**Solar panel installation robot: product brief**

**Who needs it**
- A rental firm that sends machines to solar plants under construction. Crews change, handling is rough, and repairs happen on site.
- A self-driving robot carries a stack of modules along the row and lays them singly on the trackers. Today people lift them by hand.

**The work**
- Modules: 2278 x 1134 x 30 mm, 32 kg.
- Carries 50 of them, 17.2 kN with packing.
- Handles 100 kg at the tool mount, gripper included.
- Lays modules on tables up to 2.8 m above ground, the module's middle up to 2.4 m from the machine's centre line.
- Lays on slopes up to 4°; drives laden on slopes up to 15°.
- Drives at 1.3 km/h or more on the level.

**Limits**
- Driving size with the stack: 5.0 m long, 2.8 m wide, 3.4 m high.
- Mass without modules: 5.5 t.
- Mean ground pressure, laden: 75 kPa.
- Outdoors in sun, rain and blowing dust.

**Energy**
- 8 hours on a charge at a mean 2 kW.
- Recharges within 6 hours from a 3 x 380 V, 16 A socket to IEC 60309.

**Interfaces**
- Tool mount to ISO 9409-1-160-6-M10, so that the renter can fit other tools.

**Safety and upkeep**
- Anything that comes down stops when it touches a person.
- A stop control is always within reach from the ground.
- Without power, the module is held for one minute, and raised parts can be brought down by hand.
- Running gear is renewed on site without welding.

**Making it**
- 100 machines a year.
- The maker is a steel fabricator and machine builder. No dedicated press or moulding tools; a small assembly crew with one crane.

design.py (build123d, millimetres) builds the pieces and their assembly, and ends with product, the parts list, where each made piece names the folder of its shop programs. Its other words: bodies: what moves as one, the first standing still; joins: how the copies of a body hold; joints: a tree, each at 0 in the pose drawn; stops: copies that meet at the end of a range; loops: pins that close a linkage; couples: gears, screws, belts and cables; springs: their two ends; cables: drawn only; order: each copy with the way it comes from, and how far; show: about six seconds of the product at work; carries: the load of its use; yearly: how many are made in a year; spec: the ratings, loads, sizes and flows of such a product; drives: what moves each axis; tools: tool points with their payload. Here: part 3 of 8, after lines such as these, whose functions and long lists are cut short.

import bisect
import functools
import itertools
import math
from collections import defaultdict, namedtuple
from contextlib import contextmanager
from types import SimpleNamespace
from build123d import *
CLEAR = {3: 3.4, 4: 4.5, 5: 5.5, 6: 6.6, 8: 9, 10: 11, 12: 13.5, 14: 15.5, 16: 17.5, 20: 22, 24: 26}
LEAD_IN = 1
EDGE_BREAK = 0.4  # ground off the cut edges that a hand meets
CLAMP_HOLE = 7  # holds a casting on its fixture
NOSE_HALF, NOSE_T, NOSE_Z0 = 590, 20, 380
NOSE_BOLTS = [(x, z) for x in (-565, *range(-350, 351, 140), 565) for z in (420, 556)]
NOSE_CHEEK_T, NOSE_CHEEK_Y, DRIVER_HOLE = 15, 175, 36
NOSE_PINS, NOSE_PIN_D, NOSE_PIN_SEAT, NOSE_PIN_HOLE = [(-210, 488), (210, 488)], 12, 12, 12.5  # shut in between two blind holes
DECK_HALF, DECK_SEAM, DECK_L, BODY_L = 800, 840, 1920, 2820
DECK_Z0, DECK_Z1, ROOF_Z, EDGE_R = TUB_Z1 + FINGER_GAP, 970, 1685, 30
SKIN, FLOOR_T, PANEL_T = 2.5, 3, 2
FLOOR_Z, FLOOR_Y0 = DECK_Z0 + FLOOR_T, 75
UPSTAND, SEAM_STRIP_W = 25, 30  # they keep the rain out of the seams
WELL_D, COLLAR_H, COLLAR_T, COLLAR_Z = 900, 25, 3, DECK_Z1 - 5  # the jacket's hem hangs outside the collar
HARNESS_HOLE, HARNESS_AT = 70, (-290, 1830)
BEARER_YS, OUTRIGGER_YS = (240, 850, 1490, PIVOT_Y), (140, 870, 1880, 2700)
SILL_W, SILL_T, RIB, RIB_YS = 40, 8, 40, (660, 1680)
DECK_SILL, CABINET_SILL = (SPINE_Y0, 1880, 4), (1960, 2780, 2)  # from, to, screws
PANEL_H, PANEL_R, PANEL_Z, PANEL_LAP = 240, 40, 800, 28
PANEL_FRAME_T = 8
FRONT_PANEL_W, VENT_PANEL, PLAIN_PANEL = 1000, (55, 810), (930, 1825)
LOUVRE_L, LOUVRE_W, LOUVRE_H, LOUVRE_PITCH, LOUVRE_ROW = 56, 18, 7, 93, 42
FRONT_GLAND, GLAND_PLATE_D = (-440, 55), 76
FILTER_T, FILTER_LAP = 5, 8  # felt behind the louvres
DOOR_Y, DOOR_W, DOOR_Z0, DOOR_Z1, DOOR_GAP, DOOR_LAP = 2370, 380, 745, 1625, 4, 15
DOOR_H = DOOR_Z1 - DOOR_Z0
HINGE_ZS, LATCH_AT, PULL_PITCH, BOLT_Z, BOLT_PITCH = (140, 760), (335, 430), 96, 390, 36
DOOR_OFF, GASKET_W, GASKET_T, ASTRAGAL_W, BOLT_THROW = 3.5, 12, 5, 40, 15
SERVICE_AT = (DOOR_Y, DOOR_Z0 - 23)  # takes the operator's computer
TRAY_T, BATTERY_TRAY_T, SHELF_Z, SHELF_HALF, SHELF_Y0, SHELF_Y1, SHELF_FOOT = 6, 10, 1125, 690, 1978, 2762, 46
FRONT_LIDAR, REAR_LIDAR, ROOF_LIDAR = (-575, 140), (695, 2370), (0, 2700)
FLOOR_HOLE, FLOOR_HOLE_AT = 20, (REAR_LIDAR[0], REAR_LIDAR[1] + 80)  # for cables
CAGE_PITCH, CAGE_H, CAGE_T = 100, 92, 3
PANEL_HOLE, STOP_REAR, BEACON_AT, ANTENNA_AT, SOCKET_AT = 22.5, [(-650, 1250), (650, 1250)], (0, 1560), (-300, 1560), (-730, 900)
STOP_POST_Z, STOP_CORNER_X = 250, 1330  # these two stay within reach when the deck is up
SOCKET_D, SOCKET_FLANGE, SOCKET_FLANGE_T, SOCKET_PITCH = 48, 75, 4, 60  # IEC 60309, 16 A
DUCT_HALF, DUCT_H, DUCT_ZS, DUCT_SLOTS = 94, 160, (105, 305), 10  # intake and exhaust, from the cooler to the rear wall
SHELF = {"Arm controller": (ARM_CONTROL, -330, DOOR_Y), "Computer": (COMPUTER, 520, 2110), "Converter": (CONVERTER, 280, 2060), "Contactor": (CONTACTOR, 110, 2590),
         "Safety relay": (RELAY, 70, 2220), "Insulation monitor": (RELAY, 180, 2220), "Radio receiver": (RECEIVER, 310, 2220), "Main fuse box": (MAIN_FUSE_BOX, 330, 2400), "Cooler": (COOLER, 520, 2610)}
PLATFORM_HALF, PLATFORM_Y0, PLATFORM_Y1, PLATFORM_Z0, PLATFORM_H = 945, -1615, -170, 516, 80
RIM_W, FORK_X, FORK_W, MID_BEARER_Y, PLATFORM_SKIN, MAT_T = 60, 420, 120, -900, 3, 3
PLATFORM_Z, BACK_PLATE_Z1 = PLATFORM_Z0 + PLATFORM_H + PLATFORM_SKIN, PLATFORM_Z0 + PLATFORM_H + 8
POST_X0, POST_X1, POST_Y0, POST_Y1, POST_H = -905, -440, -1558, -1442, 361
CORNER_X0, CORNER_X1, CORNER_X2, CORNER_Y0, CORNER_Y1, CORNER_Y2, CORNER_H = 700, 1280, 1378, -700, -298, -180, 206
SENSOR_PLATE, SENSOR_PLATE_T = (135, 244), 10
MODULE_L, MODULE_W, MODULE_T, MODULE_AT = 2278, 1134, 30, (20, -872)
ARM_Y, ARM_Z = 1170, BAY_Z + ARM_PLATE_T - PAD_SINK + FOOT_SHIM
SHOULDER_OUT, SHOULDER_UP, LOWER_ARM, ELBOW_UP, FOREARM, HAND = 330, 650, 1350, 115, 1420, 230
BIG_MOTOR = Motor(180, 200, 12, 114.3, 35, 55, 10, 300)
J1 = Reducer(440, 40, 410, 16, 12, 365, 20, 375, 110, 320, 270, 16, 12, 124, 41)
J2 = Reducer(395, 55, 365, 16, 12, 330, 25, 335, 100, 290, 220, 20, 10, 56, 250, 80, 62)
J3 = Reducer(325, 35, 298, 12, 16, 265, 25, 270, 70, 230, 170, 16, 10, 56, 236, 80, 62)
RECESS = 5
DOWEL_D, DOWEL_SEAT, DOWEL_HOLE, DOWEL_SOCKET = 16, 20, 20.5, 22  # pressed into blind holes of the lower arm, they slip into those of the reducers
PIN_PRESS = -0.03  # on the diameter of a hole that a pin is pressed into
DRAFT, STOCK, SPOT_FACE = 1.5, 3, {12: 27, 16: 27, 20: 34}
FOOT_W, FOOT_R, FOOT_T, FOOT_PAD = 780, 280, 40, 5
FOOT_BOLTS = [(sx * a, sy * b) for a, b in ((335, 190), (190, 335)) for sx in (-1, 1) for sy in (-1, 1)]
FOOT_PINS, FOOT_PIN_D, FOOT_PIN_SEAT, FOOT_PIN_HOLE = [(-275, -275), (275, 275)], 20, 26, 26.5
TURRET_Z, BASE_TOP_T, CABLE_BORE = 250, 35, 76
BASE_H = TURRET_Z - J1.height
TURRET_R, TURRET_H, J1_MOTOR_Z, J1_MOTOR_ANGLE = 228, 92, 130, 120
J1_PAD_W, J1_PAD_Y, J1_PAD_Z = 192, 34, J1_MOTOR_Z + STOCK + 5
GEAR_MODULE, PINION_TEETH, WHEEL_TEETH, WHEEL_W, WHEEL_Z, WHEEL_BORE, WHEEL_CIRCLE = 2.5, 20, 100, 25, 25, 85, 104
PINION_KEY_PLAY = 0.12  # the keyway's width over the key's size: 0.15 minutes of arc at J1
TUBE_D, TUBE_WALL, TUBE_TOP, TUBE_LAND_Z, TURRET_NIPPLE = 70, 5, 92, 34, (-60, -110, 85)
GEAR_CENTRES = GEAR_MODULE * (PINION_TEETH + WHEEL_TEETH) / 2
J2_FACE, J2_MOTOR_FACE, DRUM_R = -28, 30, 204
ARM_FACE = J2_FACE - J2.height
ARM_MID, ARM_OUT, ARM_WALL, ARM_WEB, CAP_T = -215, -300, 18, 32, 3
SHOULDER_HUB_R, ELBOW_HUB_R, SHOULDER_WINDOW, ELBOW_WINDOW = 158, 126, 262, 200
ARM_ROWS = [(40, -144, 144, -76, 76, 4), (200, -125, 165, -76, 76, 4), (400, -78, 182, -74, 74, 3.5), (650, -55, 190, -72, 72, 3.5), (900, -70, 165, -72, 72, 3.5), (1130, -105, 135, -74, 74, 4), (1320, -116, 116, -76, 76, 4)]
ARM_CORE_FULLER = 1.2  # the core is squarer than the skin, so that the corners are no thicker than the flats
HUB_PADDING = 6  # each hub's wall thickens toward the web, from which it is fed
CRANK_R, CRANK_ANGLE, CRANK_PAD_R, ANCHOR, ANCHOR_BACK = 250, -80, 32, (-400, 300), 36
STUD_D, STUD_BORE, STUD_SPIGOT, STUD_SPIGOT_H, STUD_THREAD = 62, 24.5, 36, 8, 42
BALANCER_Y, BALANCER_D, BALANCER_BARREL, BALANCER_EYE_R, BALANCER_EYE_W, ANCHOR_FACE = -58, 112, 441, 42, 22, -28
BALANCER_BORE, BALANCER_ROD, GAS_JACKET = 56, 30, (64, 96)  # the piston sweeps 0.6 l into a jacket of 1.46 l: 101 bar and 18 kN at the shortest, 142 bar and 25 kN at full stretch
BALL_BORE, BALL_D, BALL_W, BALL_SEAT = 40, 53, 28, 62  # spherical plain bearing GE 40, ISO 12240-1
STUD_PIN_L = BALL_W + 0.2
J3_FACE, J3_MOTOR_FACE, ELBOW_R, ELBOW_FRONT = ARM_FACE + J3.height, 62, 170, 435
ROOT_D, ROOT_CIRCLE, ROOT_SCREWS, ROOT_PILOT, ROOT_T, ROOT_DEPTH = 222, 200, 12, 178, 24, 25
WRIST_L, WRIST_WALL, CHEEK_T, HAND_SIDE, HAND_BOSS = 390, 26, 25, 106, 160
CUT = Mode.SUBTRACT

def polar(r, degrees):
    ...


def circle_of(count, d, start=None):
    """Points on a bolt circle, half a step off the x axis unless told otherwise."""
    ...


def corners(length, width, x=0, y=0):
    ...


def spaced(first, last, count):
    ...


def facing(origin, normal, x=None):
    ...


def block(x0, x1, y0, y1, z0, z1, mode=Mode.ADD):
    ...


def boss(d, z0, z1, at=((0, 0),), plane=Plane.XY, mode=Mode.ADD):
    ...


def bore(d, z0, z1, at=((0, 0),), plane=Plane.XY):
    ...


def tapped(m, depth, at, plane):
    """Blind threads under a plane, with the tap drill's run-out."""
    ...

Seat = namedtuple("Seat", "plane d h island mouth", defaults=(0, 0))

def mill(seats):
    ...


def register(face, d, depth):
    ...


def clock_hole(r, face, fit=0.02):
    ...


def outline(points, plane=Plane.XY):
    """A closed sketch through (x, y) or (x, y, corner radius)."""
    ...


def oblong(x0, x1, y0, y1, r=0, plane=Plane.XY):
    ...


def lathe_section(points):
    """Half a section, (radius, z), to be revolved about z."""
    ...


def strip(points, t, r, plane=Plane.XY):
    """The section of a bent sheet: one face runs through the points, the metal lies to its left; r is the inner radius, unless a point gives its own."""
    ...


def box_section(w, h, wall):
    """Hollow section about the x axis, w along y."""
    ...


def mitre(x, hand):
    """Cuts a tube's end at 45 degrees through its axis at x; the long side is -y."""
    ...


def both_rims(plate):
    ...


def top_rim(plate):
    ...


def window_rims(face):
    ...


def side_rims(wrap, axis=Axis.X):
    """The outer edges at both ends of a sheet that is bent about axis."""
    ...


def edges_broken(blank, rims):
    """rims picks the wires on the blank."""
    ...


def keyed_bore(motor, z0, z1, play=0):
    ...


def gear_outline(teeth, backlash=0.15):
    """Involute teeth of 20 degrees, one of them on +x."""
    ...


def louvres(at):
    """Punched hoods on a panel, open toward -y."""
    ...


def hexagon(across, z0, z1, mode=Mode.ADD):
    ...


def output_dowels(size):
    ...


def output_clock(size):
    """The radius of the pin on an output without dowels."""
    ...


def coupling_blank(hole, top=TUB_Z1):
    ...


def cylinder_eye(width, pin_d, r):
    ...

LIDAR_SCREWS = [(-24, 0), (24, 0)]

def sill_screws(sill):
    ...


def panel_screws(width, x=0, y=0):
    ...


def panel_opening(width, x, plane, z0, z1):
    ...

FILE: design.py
def deck_hood_blank():
    """Its rear edge stands up inside the cabinet's wall."""
    rear, low = DECK_L + 2 * SKIN, FLOOR_Z - SKIN
    with BuildPart() as hood:
        extrude(strip([(rear, DECK_Z1 + UPSTAND), (rear, DECK_Z1, SKIN), (0, DECK_Z1), (0, low), (FLOOR_Y0 - 1, low)], SKIN, EDGE_R, Plane.YZ), DECK_HALF, both=True)
        for hand in (-1, 1):
            block(hand * (DECK_HALF - SKIN - 0.5), hand * DECK_HALF, DECK_L, rear + SKIN, DECK_Z1 - SKIN, DECK_Z1 + UPSTAND, CUT)
        panel_opening(FRONT_PANEL_W, 0, Plane.XZ, -SKIN, 0)
        bore(WELL_D, DECK_Z1 - SKIN, DECK_Z1, [(0, ARM_Y)])
        bore(CLEAR[6], DECK_Z1 - SKIN, DECK_Z1, corners(CAGE_PITCH, CAGE_PITCH, *FRONT_LIDAR))
        bore(CLEAR[4], DECK_Z1 - SKIN, DECK_Z1, [(FRONT_LIDAR[0] + x, FRONT_LIDAR[1] + y) for x, y in LIDAR_SCREWS])
    return hood.part


def make_deck_hood():
    return edges_broken(deck_hood_blank(), side_rims)


def make_well_collar():
    with BuildPart() as collar:
        revolve(oblong(WELL_D / 2 - COLLAR_T, WELL_D / 2, 0, COLLAR_H, plane=Plane.XZ), Axis.Z, 359.9)
    return collar.part


def make_seam_strip():
    with BuildPart() as lap:
        extrude(oblong(-SEAM_STRIP_W / 2, SEAM_STRIP_W / 2, FLOOR_Z + SILL_T + 1, DECK_Z1 - SKIN - 1), SKIN)
    return lap.part


def make_hood_rib():
    with BuildPart() as tube:
        extrude(box_section(RIB, RIB, 2), DECK_HALF - SKIN - 1, both=True)
    return tube.part


def make_deck_front_side():
    top = DECK_Z1 - SKIN
    with BuildPart() as side:
        extrude(outline([(SKIN, FLOOR_Z, EDGE_R), (DECK_SEAM - 2, FLOOR_Z), (DECK_SEAM - 2, top), (SKIN, top, EDGE_R)]), SKIN)
        panel_opening(VENT_PANEL[1] - VENT_PANEL[0], sum(VENT_PANEL) / 2, Plane.XY, 0, SKIN)
    return side.part


def make_deck_rear_side():
    with BuildPart() as side:
        extrude(oblong(DECK_SEAM + 2, DECK_L, FLOOR_Z, DECK_Z1 - SKIN), SKIN)
        panel_opening(PLAIN_PANEL[1] - PLAIN_PANEL[0], sum(PLAIN_PANEL) / 2, Plane.XY, 0, SKIN)
    return side.part


def sill_bar(sill):
    with BuildPart() as bar:
        extrude(oblong(-SILL_W / 2, SILL_W / 2, sill[0], sill[1]), SILL_T)
        bore(8, 0, SILL_T, [(0, y) for y in sill_screws(sill)])
    return bar.part


def make_deck_sill():
    return sill_bar(DECK_SILL)


def make_cabinet_sill():
    return sill_bar(CABINET_SILL)


def louvre_grid(columns, rows, y, pitch=LOUVRE_PITCH, row=LOUVRE_ROW, x=0):
    return [(x + pitch * (i - (columns - 1) / 2), y + row * (k - (rows - 1) / 2)) for i in range(columns) for k in range(rows)]


FRONT_LOUVRES, SIDE_LOUVRES = louvre_grid(8, 3, -32), louvre_grid(6, 3, 0)
DOOR_LOUVRES = louvre_grid(3, 5, 160 - DOOR_H / 2, row=45)


def panel_blank(width):
    with BuildPart() as blank:
        extrude(oblong(-width / 2, width / 2, -PANEL_H / 2, PANEL_H / 2, PANEL_R), PANEL_T)
        bore(CLEAR[6], 0, PANEL_T, panel_screws(width))
    return blank.part


def access_panel(width, hoods=(), gland=None):
    with BuildPart() as panel:
        add(edges_broken(panel_blank(width), both_rims))
        if gland:
            bore(PANEL_HOLE, 0, PANEL_T, [gland])
        if hoods:
            louvres(hoods)
    return panel.part


def make_front_panel():
    return access_panel(FRONT_PANEL_W, FRONT_LOUVRES, FRONT_GLAND)


def make_gland_plate():
    with BuildPart() as plate:
        boss(GLAND_PLATE_D, 0, PANEL_T)
        bore(PANEL_HOLE, 0, PANEL_T)
    return plate.part


def make_vent_panel():
    return access_panel(VENT_PANEL[1] - VENT_PANEL[0], SIDE_LOUVRES)


def make_plain_panel():
    return access_panel(PLAIN_PANEL[1] - PLAIN_PANEL[0])


def filter_mat(hoods):
    (x0, y0), (x1, y1), over = min(hoods), max(hoods), (LOUVRE_L / 2 + FILTER_LAP, LOUVRE_W / 2 + FILTER_LAP)
    with BuildPart() as felt:
        extrude(oblong(x0 - over[0], x1 + over[0], y0 - over[1], y1 + over[1], 5), -FILTER_T)
    return felt.part


def make_front_panel_filter():
    return filter_mat(FRONT_LOUVRES)


def make_vent_panel_filter():
    return filter_mat(SIDE_LOUVRES)


def make_door_filter():
    return filter_mat(DOOR_LOUVRES)


def panel_frame(width):
    """It stiffens an opening from behind, and takes the panel's screws."""
    half, high = width / 2, PANEL_H / 2
    with BuildPart() as frame:
        extrude(oblong(-half, half, -high, high, PANEL_R), PANEL_FRAME_T)
        extrude(oblong(PANEL_LAP - half, half - PANEL_LAP, PANEL_LAP - high, high - PANEL_LAP, 20), PANEL_FRAME_T, mode=CUT)
        bore(6, 0, PANEL_FRAME_T, panel_screws(width))
    return frame.part


def make_front_panel_frame():
    return panel_frame(FRONT_PANEL_W)


def make_vent_panel_frame():
    return panel_frame(VENT_PANEL[1] - VENT_PANEL[0])


def make_plain_panel_frame():
    return panel_frame(PLAIN_PANEL[1] - PLAIN_PANEL[0])


# ---------------------------------------------------------------- cabinet


def cabinet_wrap_blank():
    with BuildPart() as wrap:
        extrude(strip([(BODY_L, FLOOR_Z), (BODY_L, ROOF_Z), (DECK_L, ROOF_Z), (DECK_L, DECK_Z1)], SKIN, EDGE_R, Plane.YZ), DECK_HALF, both=True)
        bore(PANEL_HOLE, -BODY_L, SKIN - BODY_L, [*STOP_REAR, BEACON_AT, ANTENNA_AT], Plane.XZ)
        bore(SOCKET_D + 2, -BODY_L, SKIN - BODY_L, [SOCKET_AT], Plane.XZ)
        bore(CLEAR[5], -BODY_L, SKIN - BODY_L, corners(SOCKET_PITCH, SOCKET_PITCH, *SOCKET_AT), Plane.XZ)
        x = SHELF["Cooler"][1]
        for z in [SHELF_Z + low + up for low in DUCT_ZS for up in spaced(10, DUCT_H - 10, DUCT_SLOTS)]:  # the cooler's air
            extrude(oblong(x - DUCT_HALF + 5, x + DUCT_HALF - 5, z - 4, z + 4, 3, Plane.XZ.offset(-BODY_L)), SKIN, dir=(0, -1, 0), mode=CUT)
        bore(CLEAR[4], ROOF_Z - SKIN, ROOF_Z, [(ROOF_LIDAR[0] + x, ROOF_LIDAR[1] + y) for x, y in LIDAR_SCREWS])
        bore(20, ROOF_Z - SKIN, ROOF_Z, [ROOF_LIDAR])
    return wrap.part


def air_slot_rims(wrap):
    return window_rims(wrap.faces().sort_by(Axis.Y)[-1])


def make_cabinet_wrap():
    return edges_broken(edges_broken(cabinet_wrap_blank(), side_rims), air_slot_rims)


def doorway(grown=0):
    half = DOOR_W - DOOR_LAP + grown
    return oblong(DOOR_Y - half, DOOR_Y + half, DOOR_Z0 + DOOR_LAP - grown, DOOR_Z1 - DOOR_LAP + grown, 10 + grown)


def make_cabinet_side():
    """One doorway for both leaves, through which the battery and the controller pass."""
    y0, y1, top = DECK_L + SKIN, BODY_L - SKIN, ROOF_Z - SKIN
    with BuildPart() as side:
        extrude(outline([(y0, FLOOR_Z), (y1, FLOOR_Z), (y1, top, EDGE_R), (y0, top, EDGE_R)]), SKIN)
        extrude(doorway(), SKIN, mode=CUT)
        bore(PANEL_HOLE, 0, SKIN, [SERVICE_AT])
    return side.part


def make_door_gasket():
    with BuildPart() as gasket:
        extrude(doorway(1 + GASKET_W), GASKET_T)
        extrude(doorway(1), GASKET_T, mode=CUT)
    return gasket.part


LATCH_L, LATCH_W, LATCH_SCREWS, LATCH_PIVOT = 96, 24, [(0, -55), (0, 55)], (0, 32)
LATCH_GRIP = PANEL_T + SKIN + 0.5  # door, astragal and their four coats


def latch_place(hand):
    return hand * (LATCH_AT[0] - DOOR_W / 2), LATCH_AT[1] - DOOR_H / 2


PULL_HOLES, BOLT_HOLES = [(0, -PULL_PITCH / 2), (0, PULL_PITCH / 2)], [(0, -BOLT_PITCH / 2), (0, BOLT_PITCH / 2)]
BOLT_PLACES = [(latch_place(-1)[0], end * BOLT_Z) for end in (-1, 1)]
LEFT_DOOR_HOLES = [(latch_place(1)[0] + a, latch_place(1)[1] + b) for a, b in LATCH_SCREWS]
RIGHT_DOOR_HOLES = [(x + a, y + b) for places, holes in (([latch_place(-1)], PULL_HOLES), (BOLT_PLACES, BOLT_HOLES)) for x, y in places for a, b in holes]


def door(holes):
    """About its middle."""
    with BuildPart() as leaf:
        extrude(oblong(-DOOR_W / 2, DOOR_W / 2, -DOOR_H / 2, DOOR_H / 2), PANEL_T)
        chamfer(leaf.edges().filter_by(Axis.Z, reverse=True), EDGE_BREAK)
        bore(CLEAR[4], 0, PANEL_T, holes)
        louvres(DOOR_LOUVRES)
    return leaf.part


def make_left_hung_door():
    """It shuts last, and latches behind the other leaf's astragal."""
    x, y = latch_place(1)
    with BuildPart() as leaf:
        add(door(LEFT_DOOR_HOLES))
        block(x - LATCH_W / 2, x + LATCH_W / 2, y - LATCH_L / 2, y + LATCH_L / 2, 0, PANEL_T, CUT)
    return leaf.part


def make_right_hung_door():
    """Two shoot bolts hold it."""
    return door(RIGHT_DOOR_HOLES)


def make_astragal():
    """Behind the joint of the two leaves"""
    high = DOOR_H / 2 - DOOR_LAP - 5
    with BuildPart() as lap:
        extrude(oblong(-ASTRAGAL_W / 2, ASTRAGAL_W / 2, -high, high, 3), SKIN)
    return lap.part


def make_door_pull():
    with BuildPart() as pull:
        boss(10, 0, 22, PULL_HOLES)
        boss(10, -PULL_PITCH / 2 - 8, PULL_PITCH / 2 + 8, [(0, 24)], Plane.XZ)
        bore(4, 0, 10, PULL_HOLES)
    return pull.part


BOLT_AXIS = [(0, DOOR_OFF + SKIN + 4.5)]


def make_shoot_bolt_case():
    """On the door's inside, z = 0."""
    with BuildPart() as case:
        extrude(oblong(-10, 10, -30, 30, 3), 17)
        bore(8.2, -30, 30, BOLT_AXIS, Plane.XZ)
        extrude(oblong(-3.1, 3.1, -BOLT_THROW - 3, 3, plane=Plane.XY.offset(BOLT_AXIS[0][1])), 17, mode=CUT)
        bore(4, 0, 6, BOLT_HOLES)
    return case.part


def make_shoot_bolt():
    with BuildPart() as bolt:
        boss(8, -47, 12, BOLT_AXIS, Plane.XZ)
        boss(6, BOLT_AXIS[0][1], 26)
    return bolt.part


HINGE_OUT, HINGE_OFF = DOOR_OFF + 8, 7


def make_hinge_pin():
    """Weld-on hinge along z; the wall is at -x."""
    with BuildPart() as half:
        boss(12, -28, 0)
        boss(6.9, 0, 22)
        block(-HINGE_OUT, 0, -3, 3, -28, 0)
    return half.part


def make_hinge_socket(hand):
    """Its leaf lies on the door, toward hand along y."""
    with BuildPart() as half:
        boss(12, 0, 28)
        block(DOOR_OFF + PANEL_T - HINGE_OUT, -2, 24 * hand, 0, 0, 28)
        bore(7, 0, 23)
    return half.part


def make_latch_housing():
    with BuildPart() as housing:
        extrude(oblong(-16, 16, -LATCH_L / 2 - 14, LATCH_L / 2 + 14, 8), 4)
        bore(4, 0, 4, LATCH_SCREWS)
        block(0.2 - LATCH_W / 2, LATCH_W / 2 - 0.2, 0.2 - LATCH_L / 2, LATCH_L / 2 - 0.2, 0.5 - LATCH_GRIP, 0)
        bore(14.1, -10, 4, [LATCH_PIVOT])
    return housing.part


def make_latch_handle():
    with BuildPart() as handle:
        extrude(oblong(-9, 9, -76, 12, 8, Plane.XY.offset(4.2)), 7)
        boss(14, -LATCH_GRIP, 4.2)
        block(-4, 4, -4, 4, -LATCH_GRIP - 2.8, 0)
        bore(5, -10, 4)
    return handle.part


def make_latch_tongue():
    """Its ramps draw the door onto the gasket."""
    with BuildPart() as tongue:
        extrude(oblong(-12, 42, -11, 11, 8), 3)
        block(-4.1, 4.1, -4.1, 4.1, 0, 3, CUT)
        for side in (-1, 1):
            extrude(outline([(side * 5, 3), (side * 11, 1), (side * 11, 3)], Plane.YZ.offset(10)), 32, dir=(1, 0, 0), mode=CUT)
    return tongue.part


# ---------------------------------------------------------------- platform

RIM_X, RIM_Y0, RIM_Y1 = PLATFORM_HALF - RIM_W / 2, PLATFORM_Y0 + RIM_W / 2, PLATFORM_Y1 - RIM_W / 2
BEARER_WAYS = [(FORK_X + x, 0) for x, z in NOSE_BOLTS if abs(x) < FORK_X and z > PLATFORM_Z0]
REAR_TUBE_WAYS = [(RIM_X - NOSE_BOLTS[-1][0], 0)]

def make_platform_back_plate():
    with BuildPart() as plate:
        add(edges_broken(coupling_blank(CLEAR[16], BACK_PLATE_Z1), both_rims))
        bore(NOSE_PIN_D + 0.02, 0, NOSE_PIN_HOLE, NOSE_PINS)
    return plate.part


def platform_tube(length, mitred=(), w=RIM_W, wall=3, driver_ways=()):
    """From x = 0 to length, measured on its axis. A socket passes the driver ways to the bolts of the back plate"""
    with BuildPart() as tube:
        extrude(Pos(-w * (0 in mitred), 0) * box_section(w, PLATFORM_H, wall), length + w * len(mitred))
        for end in mitred:
            mitre(end * length, 2 * end - 1)
        if driver_ways:
            bore(DRIVER_HOLE, -w / 2, w / 2, driver_ways, Plane.XZ)
    return tube.part


def make_platform_front_tube():
    return platform_tube(2 * RIM_X, (0, 1))


def make_platform_side_tube():
    return platform_tube(RIM_Y1 - RIM_Y0, (0, 1))


def make_platform_rear_tube():
    return platform_tube(RIM_X - FORK_X - FORK_W, (0,), driver_ways=REAR_TUBE_WAYS)


def make_platform_bearer():
    return platform_tube(2 * FORK_X, driver_ways=BEARER_WAYS)


def make_platform_fork():
    return platform_tube(-NOSE_T - PLATFORM_Y0 - RIM_W, w=FORK_W, wall=8)


def fork_gusset_blank():
    with BuildPart() as gusset:
        extrude(outline([(-NOSE_T, PLATFORM_Z0), (-620, PLATFORM_Z0), (-620, PLATFORM_Z0 - 15), (-60, NOSE_Z0 + 10), (-NOSE_T, NOSE_Z0 + 10)]), 15)
    return gusset.part


def make_fork_gusset():
    return edges_broken(fork_gusset_blank(), both_rims)


def platform_skin_blank():
    with BuildPart() as skin:
        extrude(oblong(6 - PLATFORM_HALF, PLATFORM_HALF - 6, PLATFORM_Y0 + 6, PLATFORM_Y1 - 6, 3), PLATFORM_SKIN)
        bore(FLOOR_HOLE, 0, PLATFORM_SKIN, [((POST_X0 + POST_X1) / 2, (POST_Y0 + POST_Y1) / 2)])  # cable way
    return skin.part


def make_platform_skin():
    return edges_broken(platform_skin_blank(), top_rim)


def mat(length, width):
    with BuildPart() as pad:
        extrude(oblong(0, length, 0, width, 3), MAT_T)
    return pad.part


def make_long_mat():
    return mat(960, 150)


def make_short_mat():
    return mat(390, 150)


def make_load_mat():
    return mat(150, 1130)


POST_W, POST_R, POST_COVER = POST_X1 - POST_X0, 8, (445, 340)
POST_SCREWS = [(x, y) for x in spaced(-212, 212, 4) for y in (-160, 160)] + [(-212, 0), (212, 0)]
POST_SENSORS = [(-114, 0), (114, 0)]
SENSOR_BOLTS = [(x * SENSOR_PLATE[0] / 2, y * SENSOR_PLATE[1] / 2) for x in (-1, 1) for y in (-1, 0, 1)]


def upright_box_wrap_blank():
    with BuildPart() as wrap:
        extrude(strip([(POST_W / 2, 0), (POST_W / 2, POST_H), (-POST_W / 2, POST_H), (-POST_W / 2, 0)], SKIN, POST_R, Plane.XZ), (POST_Y1 - POST_Y0) / 2, both=True)
        bore(PANEL_HOLE, -POST_W / 2, SKIN - POST_W / 2, [(0, STOP_POST_Z)], Plane.YZ)
    return wrap.part


def make_upright_box_wrap():
    return edges_broken(upright_box_wrap_blank(), lambda wrap: side_rims(wrap, Axis.Y))


def upright_wall():
    half, high = POST_W / 2 - SKIN, POST_H / 2
    return outline([(-half, -high), (half, -high), (half, high - SKIN, POST_R), (-half, high - SKIN, POST_R)])


def make_upright_box_front():
    with BuildPart() as wall:
        extrude(upright_wall(), SKIN)
        extrude(oblong(-201, 201, -149, 149, 5), SKIN, mode=CUT)
        bore(CLEAR[5], 0, SKIN, POST_SCREWS)
    return wall.part


def make_upright_box_back():
    with BuildPart() as wall:
        extrude(upright_wall(), SKIN)
        bore(34, 0, SKIN, POST_SENSORS)
    return wall.part


def box_cover(size, screws, bolts=()):
    with BuildPart() as cover:
        extrude(oblong(-size[0] / 2, size[0] / 2, -size[1] / 2, size[1] / 2, 6), PANEL_T)
        bore(CLEAR[5], 0, PANEL_T, screws)
        if bolts:
            bore(CLEAR[8], 0, PANEL_T, bolts)
    return cover.part


def upright_box_cover_blank():
    return box_cover(POST_COVER, POST_SCREWS, [(x + a, y + b) for x, y in POST_SENSORS for a, b in SENSOR_BOLTS])


def make_upright_box_cover():
    return edges_broken(upright_box_cover_blank(), both_rims)


def make_sensor_plate():
    half, high = SENSOR_PLATE[0] / 2 + 12, SENSOR_PLATE[1] / 2 + 14
    with BuildPart() as plate:
        extrude(oblong(-half, half, -high, high, 6), SENSOR_PLATE_T)
        bore(8, 0, SENSOR_PLATE_T, [*SENSOR_BOLTS, (0, 0)])
    return plate.part


def make_distance_sensor():
    with BuildPart() as sensor:
        boss(8, 1 - SENSOR_PLATE_T, 0)
        hexagon(36, 0, 12)
        boss(30, 12, 84)
    return sensor.part


CORNER_R, CORNER_WALL_H = 4, CORNER_H - 2 * SKIN
CORNER_SIDE_COVER, CORNER_FRONT_COVER = (494, 196), (484, 190)
CORNER_SIDE_Y, CORNER_FRONT_X = (CORNER_Y0 + CORNER_Y2) / 2, CORNER_X0 + 252
CORNER_SIDE_SCREWS = [(x, y) for x in (-230, 0, 230) for y in (-90, 0, 90) if x or y]
CORNER_FRONT_SCREWS = corners(440, 140)
CORNER_GLAND = (CORNER_X0 + 50, -60)


def corner_box_plate_blank():
    r = CORNER_R + SKIN
    with BuildPart() as plate:
        extrude(outline([(CORNER_X0, CORNER_Y1), (CORNER_X1, CORNER_Y1, CORNER_R), (CORNER_X1, CORNER_Y0, r), (CORNER_X2, CORNER_Y0), (CORNER_X2, CORNER_Y2, r), (CORNER_X0, CORNER_Y2, r)]), SKIN)
    return plate.part


def make_corner_box_plate():
    return edges_broken(corner_box_plate_blank(), top_rim)


def make_corner_box_outer_wall():
    side = Plane.YZ.offset(CORNER_X2 - SKIN)
    with BuildPart() as wall:
        extrude(strip([(CORNER_X2, CORNER_Y0 + SKIN), (CORNER_X2, CORNER_Y2), (CORNER_X0, CORNER_Y2), (CORNER_X0, CORNER_Y1 + SKIN)], SKIN, CORNER_R), CORNER_WALL_H / 2, both=True)
        extrude(oblong(CORNER_SIDE_Y - 215, CORNER_SIDE_Y + 215, -82, 82, 5, side), SKIN, mode=CUT)
        bore(CLEAR[5], 0, SKIN, [(CORNER_SIDE_Y + x, y) for x, y in CORNER_SIDE_SCREWS], side)
        bore(PANEL_HOLE, -CORNER_Y2, SKIN - CORNER_Y2, [CORNER_GLAND, (STOP_CORNER_X, 0)], Plane.XZ)
    return wall.part


def make_corner_box_inner_wall():
    front = Plane.XZ.offset(-CORNER_Y1 - SKIN)
    with BuildPart() as wall:
        extrude(strip([(CORNER_X0, CORNER_Y1), (CORNER_X1, CORNER_Y1), (CORNER_X1, CORNER_Y0), (CORNER_X2, CORNER_Y0)], SKIN, CORNER_R), CORNER_WALL_H / 2, both=True)
        extrude(oblong(CORNER_FRONT_X - 205, CORNER_FRONT_X + 205, -70, 70, 5, front), SKIN, mode=CUT)
        bore(CLEAR[5], 0, SKIN, [(CORNER_FRONT_X + x, y) for x, y in CORNER_FRONT_SCREWS], front)
        bore(34, CORNER_X1, CORNER_X1 + SKIN, [(CORNER_SIDE_Y, 0)], Plane.YZ)
    return wall.part


def corner_box_side_cover_blank():
    return box_cover(CORNER_SIDE_COVER, CORNER_SIDE_SCREWS, [(y, x) for x, y in SENSOR_BOLTS])


def make_corner_box_side_cover():
    return edges_broken(corner_box_side_cover_blank(), both_rims)


def corner_box_front_cover_blank():
    return box_cover(CORNER_FRONT_COVER, CORNER_FRONT_SCREWS)


def make_corner_box_front_cover():
    return edges_broken(corner_box_front_cover_blank(), both_rims)


MODULE_LIP, LAMINATE_T = 12, 5


def make_module_frame():
    with BuildPart() as frame:
        block(-MODULE_L / 2, MODULE_L / 2, -MODULE_W / 2, MODULE_W / 2, 0, MODULE_T)
        block(2 - MODULE_L / 2, MODULE_L / 2 - 2, 2 - MODULE_W / 2, MODULE_W / 2 - 2, 2, MODULE_T - LAMINATE_T, CUT)
        block(MODULE_LIP - MODULE_L / 2, MODULE_L / 2 - MODULE_LIP, MODULE_LIP - MODULE_W / 2, MODULE_W / 2 - MODULE_LIP, 2, MODULE_T, CUT)
        block(28 - MODULE_L / 2, MODULE_L / 2 - 28, 28 - MODULE_W / 2, MODULE_W / 2 - 28, 0, 2, CUT)
    return frame.part


def make_module_laminate():
    """Glass on both sides of 6 x 24 half cells, with three junction boxes underneath."""
    length, width, under = MODULE_L - 2 * MODULE_LIP, MODULE_W - 2 * MODULE_LIP, MODULE_T - LAMINATE_T
    with BuildPart() as laminate:
        block(-length / 2, length / 2, -width / 2, width / 2, under, MODULE_T)
        for z in (under, MODULE_T):
            with Locations(*[(x, 0, z) for x in spaced(-length / 2, length / 2, 25)[1:-1]]):
                Box(3, width - 20, 1, mode=CUT)
            with Locations(*[(0, y, z) for y in spaced(-width / 2, width / 2, 7)[1:-1]]):
                Box(length - 20, 3, 1, mode=CUT)
        with Locations(*[(0, y, under - 7) for y in (-370, 0, 370)]):
            Box(28, 80, 16)
    return laminate.part


# ---------------------------------------------------------------- arm
# Each casting is its raw shape, less its core, less the seats that are milled.

SLOPE = math.tan(math.radians(DRAFT))
X_AXIS, Y_AXIS, Z_AXIS = (1, 0, 0), (0, 1, 0), (0, 0, 1)
BACKWARD, RIGHTWARD, DOWNWARD = (-1, 0, 0), (0, -1, 0), (0, 0, -1)
ALONG_Y = facing((0, 0, 0), RIGHTWARD)  # sketched in (x, z)


def drafted(face, up, down=0, plane=Plane.XY):
    """A sketch on the parting, drawn out to either side with draft."""
    halves = [(Solid.extrude_taper(face, Vector(0, 0, abs(h)), DRAFT), h) for h in (up, -down) if h]
    halves = [half if half.center().Z * h > 0 else half.mirror(Plane.XY) for half, h in halves]
    return plane * (halves[0].fuse(halves[1]).clean() if len(halves) > 1 else halves[0])


def disc(r, x=0, y=0):
    return Pos(x, y) * Face(Wire.make_circle(r))


def spun(points, plane=Plane.XY):
    return plane * Solid.revolve(lathe_section(points), 360, Axis.Z)


def pocket(face, depth, plane):
    """A cast pocket that widens from its floor on the plane."""
    return plane * Solid.extrude_taper(face, Vector(0, 0, depth), -DRAFT)


def superellipse(n, t):
    r = (abs(math.cos(t)) ** n + abs(math.sin(t)) ** n) ** (-1 / n)
    return r * math.cos(t), r * math.sin(t)


def between(rows, x):
    """The row at x, on curves that pass through the given rows and never overshoot them."""
    k = max(i for i in range(len(rows) - 1) if rows[i][0] <= x or not i)
    rate = lambda i: [(b - a) / (rows[i + 1][0] - rows[i][0]) for a, b in zip(rows[i], rows[i + 1])]
    slope = lambda i: [2 * p * q / (p + q) if p * q > 0 else 0 for p, q in zip(rate(max(i - 1, 0)), rate(min(i, len(rows) - 2)))]
    h = rows[k + 1][0] - rows[k][0]
    t = (x - rows[k][0]) / h
    return [(1 + 2 * t) * (1 - t) ** 2 * a + t * (1 - t) ** 2 * h * p + t * t * (3 - 2 * t) * b + t * t * (t - 1) * h * q for a, b, p, q in zip(rows[k], rows[k + 1], slope(k), slope(k + 1))]


def flowing(rows, wall=0, fuller=1):
    """A smooth body along x through rows (x, y0, y1, z0, z1, fullness), drafted from z = 0."""
    wires = []
    for x in spaced(rows[0][0], rows[-1][0], 14):
        _, y0, y1, z0, z1, n = between(rows, x)
        half, mid, edges = (y1 - y0) / 2 - wall, (y0 + y1) / 2, []
        for high in (z1 - wall, z0 + wall):
            unit = [superellipse(n * fuller, math.pi * k / 12) for k in range(13)]
            points = [Vector(x, mid + a * (half - 2 * SLOPE * abs(high) * b), high * b if 0 < k < 12 else 0) for k, (a, b) in enumerate(unit)]
            ways = [Vector(0, -2 * SLOPE, math.copysign(1, high) * way) * (abs(high) * math.pi / 12) for way in (1, -1)]
            edges.append(Edge.make_spline(points, ways, parameters=list(range(13)), scale=False))
        wires.append(Wire(edges))
    return Solid.make_loft(wires)


# Clamps keep each loop of the harness at its joint, and its pull off the plugs

Clamp = namedtuple("Clamp", "d stand thread seat")
RING_W, RING_WALL, STEM_D, STEM_SCREW, STEM_STUD, STEM_PAD_D = 24, 4, 16, 10, 14, 34
TURRET_PAD_X, TURRET_PAD_Y, TURRET_PAD_Z, TURRET_STAND = 110, 40, 290, 65  # beside the balancer's barrel, which swings down past it as J2 leans back
UNDER_DECK_Z, UNDER_DECK_FROM = 592, (-280, HARNESS_AT[1] - 56)
UNDER_DECK_WAY = Vector(-UNDER_DECK_FROM[0], ARM_Y - UNDER_DECK_FROM[1])
HARNESS_CLAMPS = {
    "Deck harness clamp": Clamp(36, DECK_Z0 - UNDER_DECK_Z, 0, facing(((BEARER_YS[2] - ARM_Y) * UNDER_DECK_WAY.X / UNDER_DECK_WAY.Y, BEARER_YS[2], DECK_Z0), DOWNWARD, tuple(UNDER_DECK_WAY))),
    "Turret harness clamp": Clamp(36, TURRET_STAND, 17, facing((TURRET_PAD_X + SLOPE * TURRET_PAD_Y, TURRET_PAD_Y, TURRET_PAD_Z), (-1, SLOPE, 0), Z_AXIS)),
    "Arm harness clamp": Clamp(30, 50, 21, facing((1050, -93.2, 12), (-17, -98, 6), (98, -17, 0))),
    "Elbow harness clamp": Clamp(30, 67, 17, facing((-122, J3_MOTOR_FACE + STOCK, -85), Y_AXIS, (2, 0, -1))),
    "Forearm hose clamp": Clamp(55, 38, 21, facing((0, 83, 130), Y_AXIS, (-2, 0, 3))),
    "Wrist hose clamp": Clamp(55, 139, 17, facing((WRIST_WALL + STOCK, -60, 60), X_AXIS)),
}


def clamp_seat(name):
    clamp = HARNESS_CLAMPS[name]
    tapped(STEM_SCREW, clamp.thread, [(0, 0)], clamp.seat)


def make_harness_clamp(name):
    """Its seat is z = 0. It is drawn shut, in one piece with its lining, screw and lock nut"""
    d, stand, thread, _ = HARNESS_CLAMPS[name]
    with BuildPart() as clamp:
        boss(STEM_D, 0, stand)
        if thread:
            boss(STEM_SCREW, -STEM_STUD, 0)
            hexagon(STEM_D + 1, 0, 5)
        boss(d + 2 * RING_WALL, -RING_W / 2, RING_W / 2, [(0, stand)], Plane.YZ)
        block(-RING_W / 2, RING_W / 2, -d / 2 - RING_WALL - 12, 0, stand - 4, stand + 4)
        boss(8.5, stand, stand + 9, [(0, -d / 2 - RING_WALL - 6)])
        bore(d, -RING_W / 2, RING_W / 2, [(0, stand)], Plane.YZ)
    return clamp.part


# Base

BASE_CLAMPS = circle_of(4, 700, 0)


def base_raw():
    with BuildPart() as raw:
        add(drafted(oblong(-FOOT_W / 2, FOOT_W / 2, -FOOT_W / 2, FOOT_W / 2, FOOT_R), FOOT_T - FOOT_PAD, plane=Plane.XY.offset(FOOT_PAD)))
        add([drafted(disc(36, *at), 0, FOOT_PAD + STOCK, Plane.XY.offset(FOOT_PAD)) for at in FOOT_BOLTS])
        add(spun([(0, FOOT_T - 5), (320, FOOT_T - 5), (320, FOOT_T), (296, FOOT_T, 25), (188, BASE_H - 12, 25), (186, BASE_H + RECESS + STOCK), (0, BASE_H + RECESS + STOCK)]))
    return raw.part


def base_core():
    roof = BASE_H - BASE_TOP_T - STOCK
    return spun([(0, -40), (266, -40), (268, FOOT_PAD), (264, FOOT_T - 6, 20), (176, roof, 20), (CABLE_BORE / 2 + 12, roof), (CABLE_BORE / 2 + 10, BASE_H + 50), (0, BASE_H + 50)])


BASE_SEATS = [Seat(facing((x, y, 0), DOWNWARD), 76, 4) for x, y in FOOT_BOLTS] + [Seat(facing((x, y, FOOT_T - 1.5), Z_AXIS), 52, 2) for x, y in FOOT_BOLTS]
BASE_SEATS += [Seat(Plane.XY.offset(BASE_H + RECESS), 380, 4), register(Plane.XY.offset(BASE_H + RECESS), J1.output, RECESS)]


def make_arm_base():
    with BuildPart() as base:
        add(base_raw())
        add(base_core(), mode=CUT)
        mill(BASE_SEATS)
        bore(CLEAR[24], 0, FOOT_T, FOOT_BOLTS)
        bore(FOOT_PIN_D + 0.02, 0, FOOT_T, FOOT_PINS)
        bore(CLAMP_HOLE, 0, FOOT_T, BASE_CLAMPS)
        bore(CLEAR[J1.out_screw], BASE_H - BASE_TOP_T, BASE_H, circle_of(J1.out_screws, J1.out_circle))
        bore(SPOT_FACE[J1.out_screw], 0, BASE_H - BASE_TOP_T, circle_of(J1.out_screws, J1.out_circle))
        clock_hole(output_clock(J1), Plane.XY.offset(BASE_H))
    return base.part


# Turret, from its underside

J1_MOTOR_AT = polar(GEAR_CENTRES, J1_MOTOR_ANGLE)
J2_AT = (SHOULDER_OUT, SHOULDER_UP - TURRET_Z)
TURRET_CLAMPS_Z, TURRET_CLAMPS_Y = [*corners(60, 184, -290), (245, -92), (275, -92)], [(-400, 160), (-280, 60), (170, 150), (260, 160)]


def turret_raw():
    x = J1_MOTOR_AT[0]
    far = facing((0, 0, 0), Y_AXIS, X_AXIS)  # sketched in (x, -z)
    with BuildPart() as raw:
        add(drafted(outline([(45, 45), (222, 45), (456, 264), J2_AT, (134, 440), (106, 170, 150)]), 16, 190, ALONG_Y))
        extrude(outline([(196, 80), (72, 260), (72, 520), (260, 520), (260, 80)], Plane.YZ), 600, mode=CUT)
        add(pocket(outline([(112, -96, 8), (236, -96, 20), (338, -184, 20), (150, -290, 8)]), 200, far.offset(6)), mode=CUT)
        add(drafted(oblong(x - J1_PAD_W / 2, x + J1_PAD_W / 2, 50, J1_PAD_Z, 14), 0, J1_PAD_W, ALONG_Y.offset(-J1_PAD_Y)))
        add(spun([(0, -STOCK), (TURRET_R, -STOCK), (TURRET_R, TURRET_H - 16, 14), (0, TURRET_H + 10)]))
        add(drafted(outline([(-170, 8), (-400, 8, 60), (-452, 190, 200), (-445, ANCHOR[1] + 45, 43), (-356, ANCHOR[1] + 45, 43), (-353, 228, 30), (-225, 205, 60), (-168, 120, 40), (-60, 100), (-60, 60)]), 20, 20, ALONG_Y))
        add(drafted(disc(40, *ANCHOR), STOCK - ANCHOR_FACE, ANCHOR_BACK, ALONG_Y))
        add(drafted(oblong(-338, -170, 8, 44, 8), 108, 108, ALONG_Y))  # the horn's flange, which spreads the balancer's pull over the drum
        add(drafted(oblong(190, 292, 50, 74, 8), 108, 0, ALONG_Y))  # a lug for the fixture
        add(drafted(oblong(TURRET_PAD_X, TURRET_PAD_X + 20, TURRET_PAD_Z - STEM_PAD_D / 2, TURRET_PAD_Z + STEM_PAD_D / 2, 2), 14, TURRET_PAD_Y + 14, ALONG_Y))  # a pad for the clamp of the harness
        add(drafted(disc(DRUM_R, *J2_AT), STOCK - J2_FACE, 72, ALONG_Y))
        add(pocket(disc(DRUM_R - 28, J2_AT[0], -J2_AT[1]), 200, far.offset(J2_MOTOR_FACE + STOCK)), mode=CUT)
        add(pocket(disc(J2.pilot / 2 - STOCK - 1, *J2_AT), 30, ALONG_Y.offset(STOCK - J2_FACE - J2.pilot_h)), mode=CUT)
        for plane, y in ((far, -J2_AT[1]), (ALONG_Y, J2_AT[1])):
            add(pocket(disc(BIG_MOTOR.spigot / 2 - STOCK - 1, J2_AT[0], y), 40, plane), mode=CUT)
    return raw.part


def turret_core():
    """The gear chamber, with prints below, through the cable bore and through the motor's bore."""
    r = J1.pilot / 2 - STOCK
    with BuildPart() as core:
        add(spun([(0, -70), (r, -70), (r, 62, 16), (30, 72), (30, 160), (0, 160)]))
        add(spun([(0, 10), (29, 10), (40, 50), (74, 60), (74, 104, 10), (54, 104), (54, J1_MOTOR_Z + 50), (0, J1_MOTOR_Z + 50)], Plane.XY.shift_origin((*J1_MOTOR_AT, 0))))
    return core.part


J1_MOTOR_SEAT = facing((*J1_MOTOR_AT, J1_MOTOR_Z), Z_AXIS)
J2_SEAT, J2_MOTOR_SEAT = facing((J2_AT[0], J2_FACE, J2_AT[1]), RIGHTWARD), facing((J2_AT[0], J2_MOTOR_FACE, J2_AT[1]), Y_AXIS)
ANCHOR_SEAT, J1_SEAT = facing((ANCHOR[0], ANCHOR_FACE, ANCHOR[1]), RIGHTWARD), facing((0, 0, 0), DOWNWARD)
TURRET_SEATS = [Seat(J1_SEAT, 2 * TURRET_R + 6, 4), register(J1_SEAT, J1.pilot, J1.pilot_h),
                Seat(J1_MOTOR_SEAT, 270, 10), register(J1_MOTOR_SEAT, BIG_MOTOR.spigot, 6),
                Seat(J2_SEAT, 2 * DRUM_R + 4, 4), register(J2_SEAT, J2.pilot, J2.pilot_h), Seat(ANCHOR_SEAT, 116, 4),
                Seat(J2_MOTOR_SEAT, 250, 4), register(J2_MOTOR_SEAT, BIG_MOTOR.spigot, 6),
                register(ANCHOR_SEAT, STUD_SPIGOT, STUD_SPIGOT_H), Seat(J1_SEAT.offset(-TUBE_TOP), TUBE_D + 0.1, 24), Seat(facing(TURRET_NIPPLE, Z_AXIS), 22, 6)]


def reducer_taps(size):
    return circle_of(size.screws, size.circle), 2 * size.screw - 1


def motor_taps(motor):
    return circle_of(4, motor.circle), 1.5 * motor.screw + 4


def reducer_threads(size, plane):
    tapped(size.screw, *reducer_taps(size)[::-1], plane)
    clock_hole(size.circle / 2, plane)


def motor_threads(motor, plane):
    tapped(motor.screw, *motor_taps(motor)[::-1], plane)


def make_turret():
    with BuildPart() as turret:
        add(turret_raw())
        add(turret_core(), mode=CUT)
        mill(TURRET_SEATS)
        reducer_threads(J1, J1_SEAT)
        reducer_threads(J2, J2_SEAT)
        motor_threads(BIG_MOTOR, J1_MOTOR_SEAT)
        motor_threads(BIG_MOTOR, J2_MOTOR_SEAT)
        tapped(24, STUD_THREAD, [(0, 0)], ANCHOR_SEAT.offset(-STUD_SPIGOT_H))
        bore(6, 50, TURRET_NIPPLE[2], [TURRET_NIPPLE[:2]])
        bore(CLAMP_HOLE, 0, 80, TURRET_CLAMPS_Z)
        bore(CLAMP_HOLE, -60, 60, TURRET_CLAMPS_Y, ALONG_Y)
        clamp_seat("Turret harness clamp")
    return turret.part


def make_j1_reducer_input():
    """The hollow input sleeve; the wheel sits on its spigot."""
    with BuildPart() as sleeve_:
        boss(J1.input, -WHEEL_Z, J1.height - 8)
        boss(J1.input + 12, 40, 50)
        boss(WHEEL_BORE - 0.04, -WHEEL_Z - 6, -WHEEL_Z)
        bore(CABLE_BORE, -WHEEL_Z - 6, J1.height)
        bore(8, -WHEEL_Z, 18 - WHEEL_Z, circle_of(6, WHEEL_CIRCLE))
    return sleeve_.part


def make_centre_tube():
    """It turns with the turret, and keeps the harness off the sleeve and the grease off the harness.
    The seal passes its relieved stem freely, and climbs a ramp of 15 degrees onto the hardened and ground land."""
    r, stem, inside, foot = TUBE_D / 2, TUBE_D / 2 - 1, TUBE_D / 2 - TUBE_WALL, -J1.height
    with BuildPart() as tube:
        revolve(lathe_section([(inside + LEAD_IN, foot), (stem - 1, foot), (stem, foot + 4), (stem, TUBE_LAND_Z - 4), (r, TUBE_LAND_Z), (r, TUBE_TOP - LEAD_IN), (r - LEAD_IN, TUBE_TOP),
                               (inside + LEAD_IN, TUBE_TOP), (inside, TUBE_TOP - LEAD_IN), (inside, foot + LEAD_IN)]), Axis.Z)
    return tube.part


def make_j1_wheel():
    with BuildPart() as wheel:
        extrude(gear_outline(WHEEL_TEETH), WHEEL_W, dir=Z_AXIS)
        bore(WHEEL_BORE, 0, WHEEL_W)
        bore(CLEAR[8], 0, WHEEL_W, circle_of(6, WHEEL_CIRCLE))
    return wheel.part


PINION_W, PINION_NECK, PINION_SINK, PINION_L = 28, 46, 9, J1_MOTOR_Z - WHEEL_Z - 3
PINION_SEAT = PINION_L + 5 - BIG_MOTOR.shaft_l - 2
PINION_PROFILE = [(4.5, 0), (GEAR_MODULE * (PINION_TEETH + 2) / 2, 0), (GEAR_MODULE * (PINION_TEETH + 2) / 2, PINION_W), (21, PINION_W), (21, PINION_NECK), (27, PINION_NECK), (27, PINION_L),
                  (BIG_MOTOR.shaft / 2, PINION_L), (BIG_MOTOR.shaft / 2, PINION_SEAT), (4.5, PINION_SEAT)]


def make_j1_pinion():
    with BuildPart() as pinion:
        revolve(lathe_section([(4.5, PINION_W), *PINION_PROFILE[3:]]), Axis.Z)
        extrude(gear_outline(PINION_TEETH), PINION_W, dir=Z_AXIS)
        bore(CLEAR[8], 0, PINION_W)
        bore(15, 0, PINION_SINK)
        keyed_bore(BIG_MOTOR, PINION_SEAT + 3, PINION_L, PINION_KEY_PLAY)
    return pinion.part


# Balancer


def balancer_length(lean):
    z, x = polar(CRANK_R, CRANK_ANGLE + lean)
    return math.dist(ANCHOR, (J2_AT[0] + x, J2_AT[1] + z))


BALANCER_SHORTEST = math.dist(ANCHOR, J2_AT) - CRANK_R


def make_balancer_barrel():
    """The gas on the rod's side of the piston passes through a port into the jacket round the bore; the other side breathes through a filter."""
    floor, head = 66, BALANCER_BARREL - 12
    with BuildPart() as barrel:
        boss(BALANCER_D, 54, BALANCER_BARREL)
        block(-BALANCER_EYE_W / 2, BALANCER_EYE_W / 2, -30, 30, 0, 54)
        cylinder_eye(BALANCER_EYE_W, BALL_SEAT, BALANCER_EYE_R)
        revolve(oblong(GAS_JACKET[0] / 2, GAS_JACKET[1] / 2, floor, head, plane=Plane.XZ), Axis.Z, mode=CUT)
        bore(BALANCER_BORE, floor, head)
        bore(4, 0, sum(GAS_JACKET) / 4, [(0, head - 2.5)], Plane.YZ)
        bore(3, 54, floor, [(20, 0)])
        bore(BALANCER_ROD + 0.1, head, BALANCER_BARREL)
        boss(12, 44, 54, [(-sum(GAS_JACKET) / 4, 0)])  # charging valve
    return barrel.part


def make_balancer_rod():
    with BuildPart() as rod:
        boss(BALANCER_ROD, 68 - BALANCER_SHORTEST, 6 - BALANCER_EYE_R)
        boss(BALANCER_BORE - 0.1, 68 - BALANCER_SHORTEST, 82 - BALANCER_SHORTEST)
        cylinder_eye(BALANCER_EYE_W, BALL_SEAT, BALANCER_EYE_R)
    return rod.part


def make_eye_bearing_outer():
    with BuildPart() as ring:
        boss(BALL_SEAT, -BALANCER_EYE_W / 2, BALANCER_EYE_W / 2)
        chamfer(ring.edges().filter_by(GeomType.CIRCLE), 1)
        Sphere(BALL_D / 2 + 0.05, mode=CUT)
    return ring.part


def make_eye_bearing_inner():
    with BuildPart() as ring:
        Sphere(BALL_D / 2)
        Box(BALL_SEAT, BALL_SEAT, BALL_W, mode=Mode.INTERSECT)
        bore(BALL_BORE, -BALL_W / 2, BALL_W / 2)
    return ring.part


def balancer_stud(shoulder):
    """Its spigot takes the pull, its shoulder and bolt the bending."""
    r, end, spigot, foot = BALL_BORE / 2 - 0.01, shoulder + STUD_PIN_L, STUD_SPIGOT / 2 - 0.03, 0.5 - STUD_SPIGOT_H
    with BuildPart() as stud:
        revolve(lathe_section([(STUD_BORE / 2, foot), (spigot - LEAD_IN, foot), (spigot, foot + LEAD_IN), (spigot, 0), (STUD_D / 2 - 0.5, 0), (STUD_D / 2, 0.5), (STUD_D / 2, shoulder),
                               (r, shoulder), (r, end - LEAD_IN), (r - LEAD_IN, end), (STUD_BORE / 2, end)]), Axis.Z)
    return stud.part


CRANK_SHOULDER, ANCHOR_SHOULDER = BALANCER_Y - BALL_W / 2 - ARM_FACE, ANCHOR_FACE - BALANCER_Y - BALL_W / 2


def make_crank_stud():
    return balancer_stud(CRANK_SHOULDER)


def make_anchor_stud():
    return balancer_stud(ANCHOR_SHOULDER)


def make_stud_washer():
    with BuildPart() as washer:
        boss(52, 0, 4)
        bore(25, 0, 4)
    return washer.part


# Lower arm: x along it from the shoulder, y forward, z toward the reducers

ARM_IN, ARM_BACK = ARM_FACE - ARM_MID, ARM_MID - ARM_OUT
ARM_CLAMPS = [(300, -20), (300, 80), (1060, -25), (1060, 70)]  # they vent the core, and hold the casting on its fixture
ARM_HUBS = [(0, SHOULDER_HUB_R, SHOULDER_WINDOW, J2), (LOWER_ARM, ELBOW_HUB_R, ELBOW_WINDOW, J3)]
CRANK_AT = polar(CRANK_R, CRANK_ANGLE)
ARM_SEAT, CAP_THREAD, CRANK_SEAT = ARM_IN - ARM_WEB + 5, 12, register(facing((*CRANK_AT, ARM_IN), Z_AXIS), STUD_SPIGOT, STUD_SPIGOT_H)


@functools.cache
def lower_arm_raw():
    with BuildPart() as raw:
        add(flowing(ARM_ROWS))
        for x, r, *_ in ARM_HUBS:
            add(drafted(disc(r, x), ARM_IN + STOCK, ARM_BACK))
        add(drafted(Rot(0, 0, CRANK_ANGLE) * oblong(125, CRANK_R + CRANK_PAD_R, -CRANK_PAD_R, CRANK_PAD_R, CRANK_PAD_R - 1), ARM_IN + STOCK, 40))
    return raw.part


@functools.cache
def lower_arm_core():
    with BuildPart() as core:
        add(flowing(ARM_ROWS, ARM_WALL, ARM_CORE_FULLER))
        for x, r, window, _ in ARM_HUBS:
            room, out = r - ARM_WALL, ARM_WALL - ARM_BACK
            add(spun([(0, -ARM_BACK - 40), (window / 2 - 1, -ARM_BACK - 40), (window / 2, -ARM_BACK), (window / 2, out), (room, out, 4), (room - HUB_PADDING, ARM_SEAT - STOCK, 3), (0, ARM_SEAT - STOCK)], Plane.XY.shift_origin((x, 0, 0))))
    return core.part


def cap_screws_of(window, x=0):
    return [(x + a, b) for a, b in circle_of(6, window + 20)]


def hub_screws(size, x):
    return [(x + a, b) for a, b in circle_of(size.out_screws, size.out_circle, 0)]


def hub_dowels(size, x):
    return [(x + b, a) for a, b in output_dowels(size)]


def make_lower_arm():
    with BuildPart() as arm:
        add(lower_arm_raw())
        add(lower_arm_core(), mode=CUT)
        block(-400, LOWER_ARM + 400, -400, 400, ARM_IN, ARM_IN + 10, CUT)
        for x, _, window, size in ARM_HUBS:
            bore(CLEAR[size.out_screw], ARM_SEAT, ARM_IN, hub_screws(size, x))
            bore(SPOT_FACE[size.out_screw], ARM_SEAT - 2 * STOCK, ARM_SEAT, hub_screws(size, x))
            bore(DOWEL_D + PIN_PRESS, ARM_IN - DOWEL_HOLE, ARM_IN, hub_dowels(size, x))
            tapped(6, CAP_THREAD, cap_screws_of(window, x), facing((0, 0, -ARM_BACK), DOWNWARD))
        mill([CRANK_SEAT])
        tapped(24, STUD_THREAD, [CRANK_AT], Plane.XY.offset(ARM_IN - STUD_SPIGOT_H))
        bore(CLAMP_HOLE, -ARM_BACK, ARM_IN, ARM_CLAMPS)
        clamp_seat("Arm harness clamp")
    return arm.part


def hub_cap(window):
    with BuildPart() as cap:
        boss(window + 38, 0, CAP_T)
        bore(CLEAR[6], 0, CAP_T, cap_screws_of(window))
    return cap.part


def make_shoulder_cap():
    return hub_cap(SHOULDER_WINDOW)


def make_elbow_cap():
    return hub_cap(ELBOW_WINDOW)


# Elbow housing, about J3; the forearm's roll motor lies in its nose

FOREARM_AXIS = facing((0, 0, ELBOW_UP), X_AXIS)
J3_SEAT, J3_MOTOR_SEAT = facing((0, J3_FACE, 0), RIGHTWARD), facing((0, J3_MOTOR_FACE, 0), Y_AXIS)
ELBOW_CLAMPS = [(-186, 30), (20, -188), (250, -28)]
PLUG_WINDOW = (244, ELBOW_UP, 64)  # fingers and plug reach the J4 motor's socket through it

def elbow_raw():
    r, front = ROOT_D / 2, ELBOW_FRONT + STOCK + 3
    with BuildPart() as raw:
        add(drafted(disc(ELBOW_R), STOCK - J3_FACE, J3_MOTOR_FACE + STOCK, ALONG_Y))
        add(drafted(outline([(-140, 70), (110, -110), (290, 30), (290, 205), (-40, 214, 90)]), -4 - J3_FACE, J3_MOTOR_FACE - 4, ALONG_Y))
        add([drafted(disc(30, 0.94 * x, 0.94 * z), 14, 14, ALONG_Y) for x, z in ELBOW_CLAMPS])  # lugs for the fixture
        add(spun([(0, 150), (50, 150), (r - 6, 196, 20), (r - 6, front - 60, 20), (r, front - 44, 10), (r, front), (0, front)], FOREARM_AXIS) & drafted(oblong(100, front, -50, 300), 120, 120, ALONG_Y))
    return raw.part
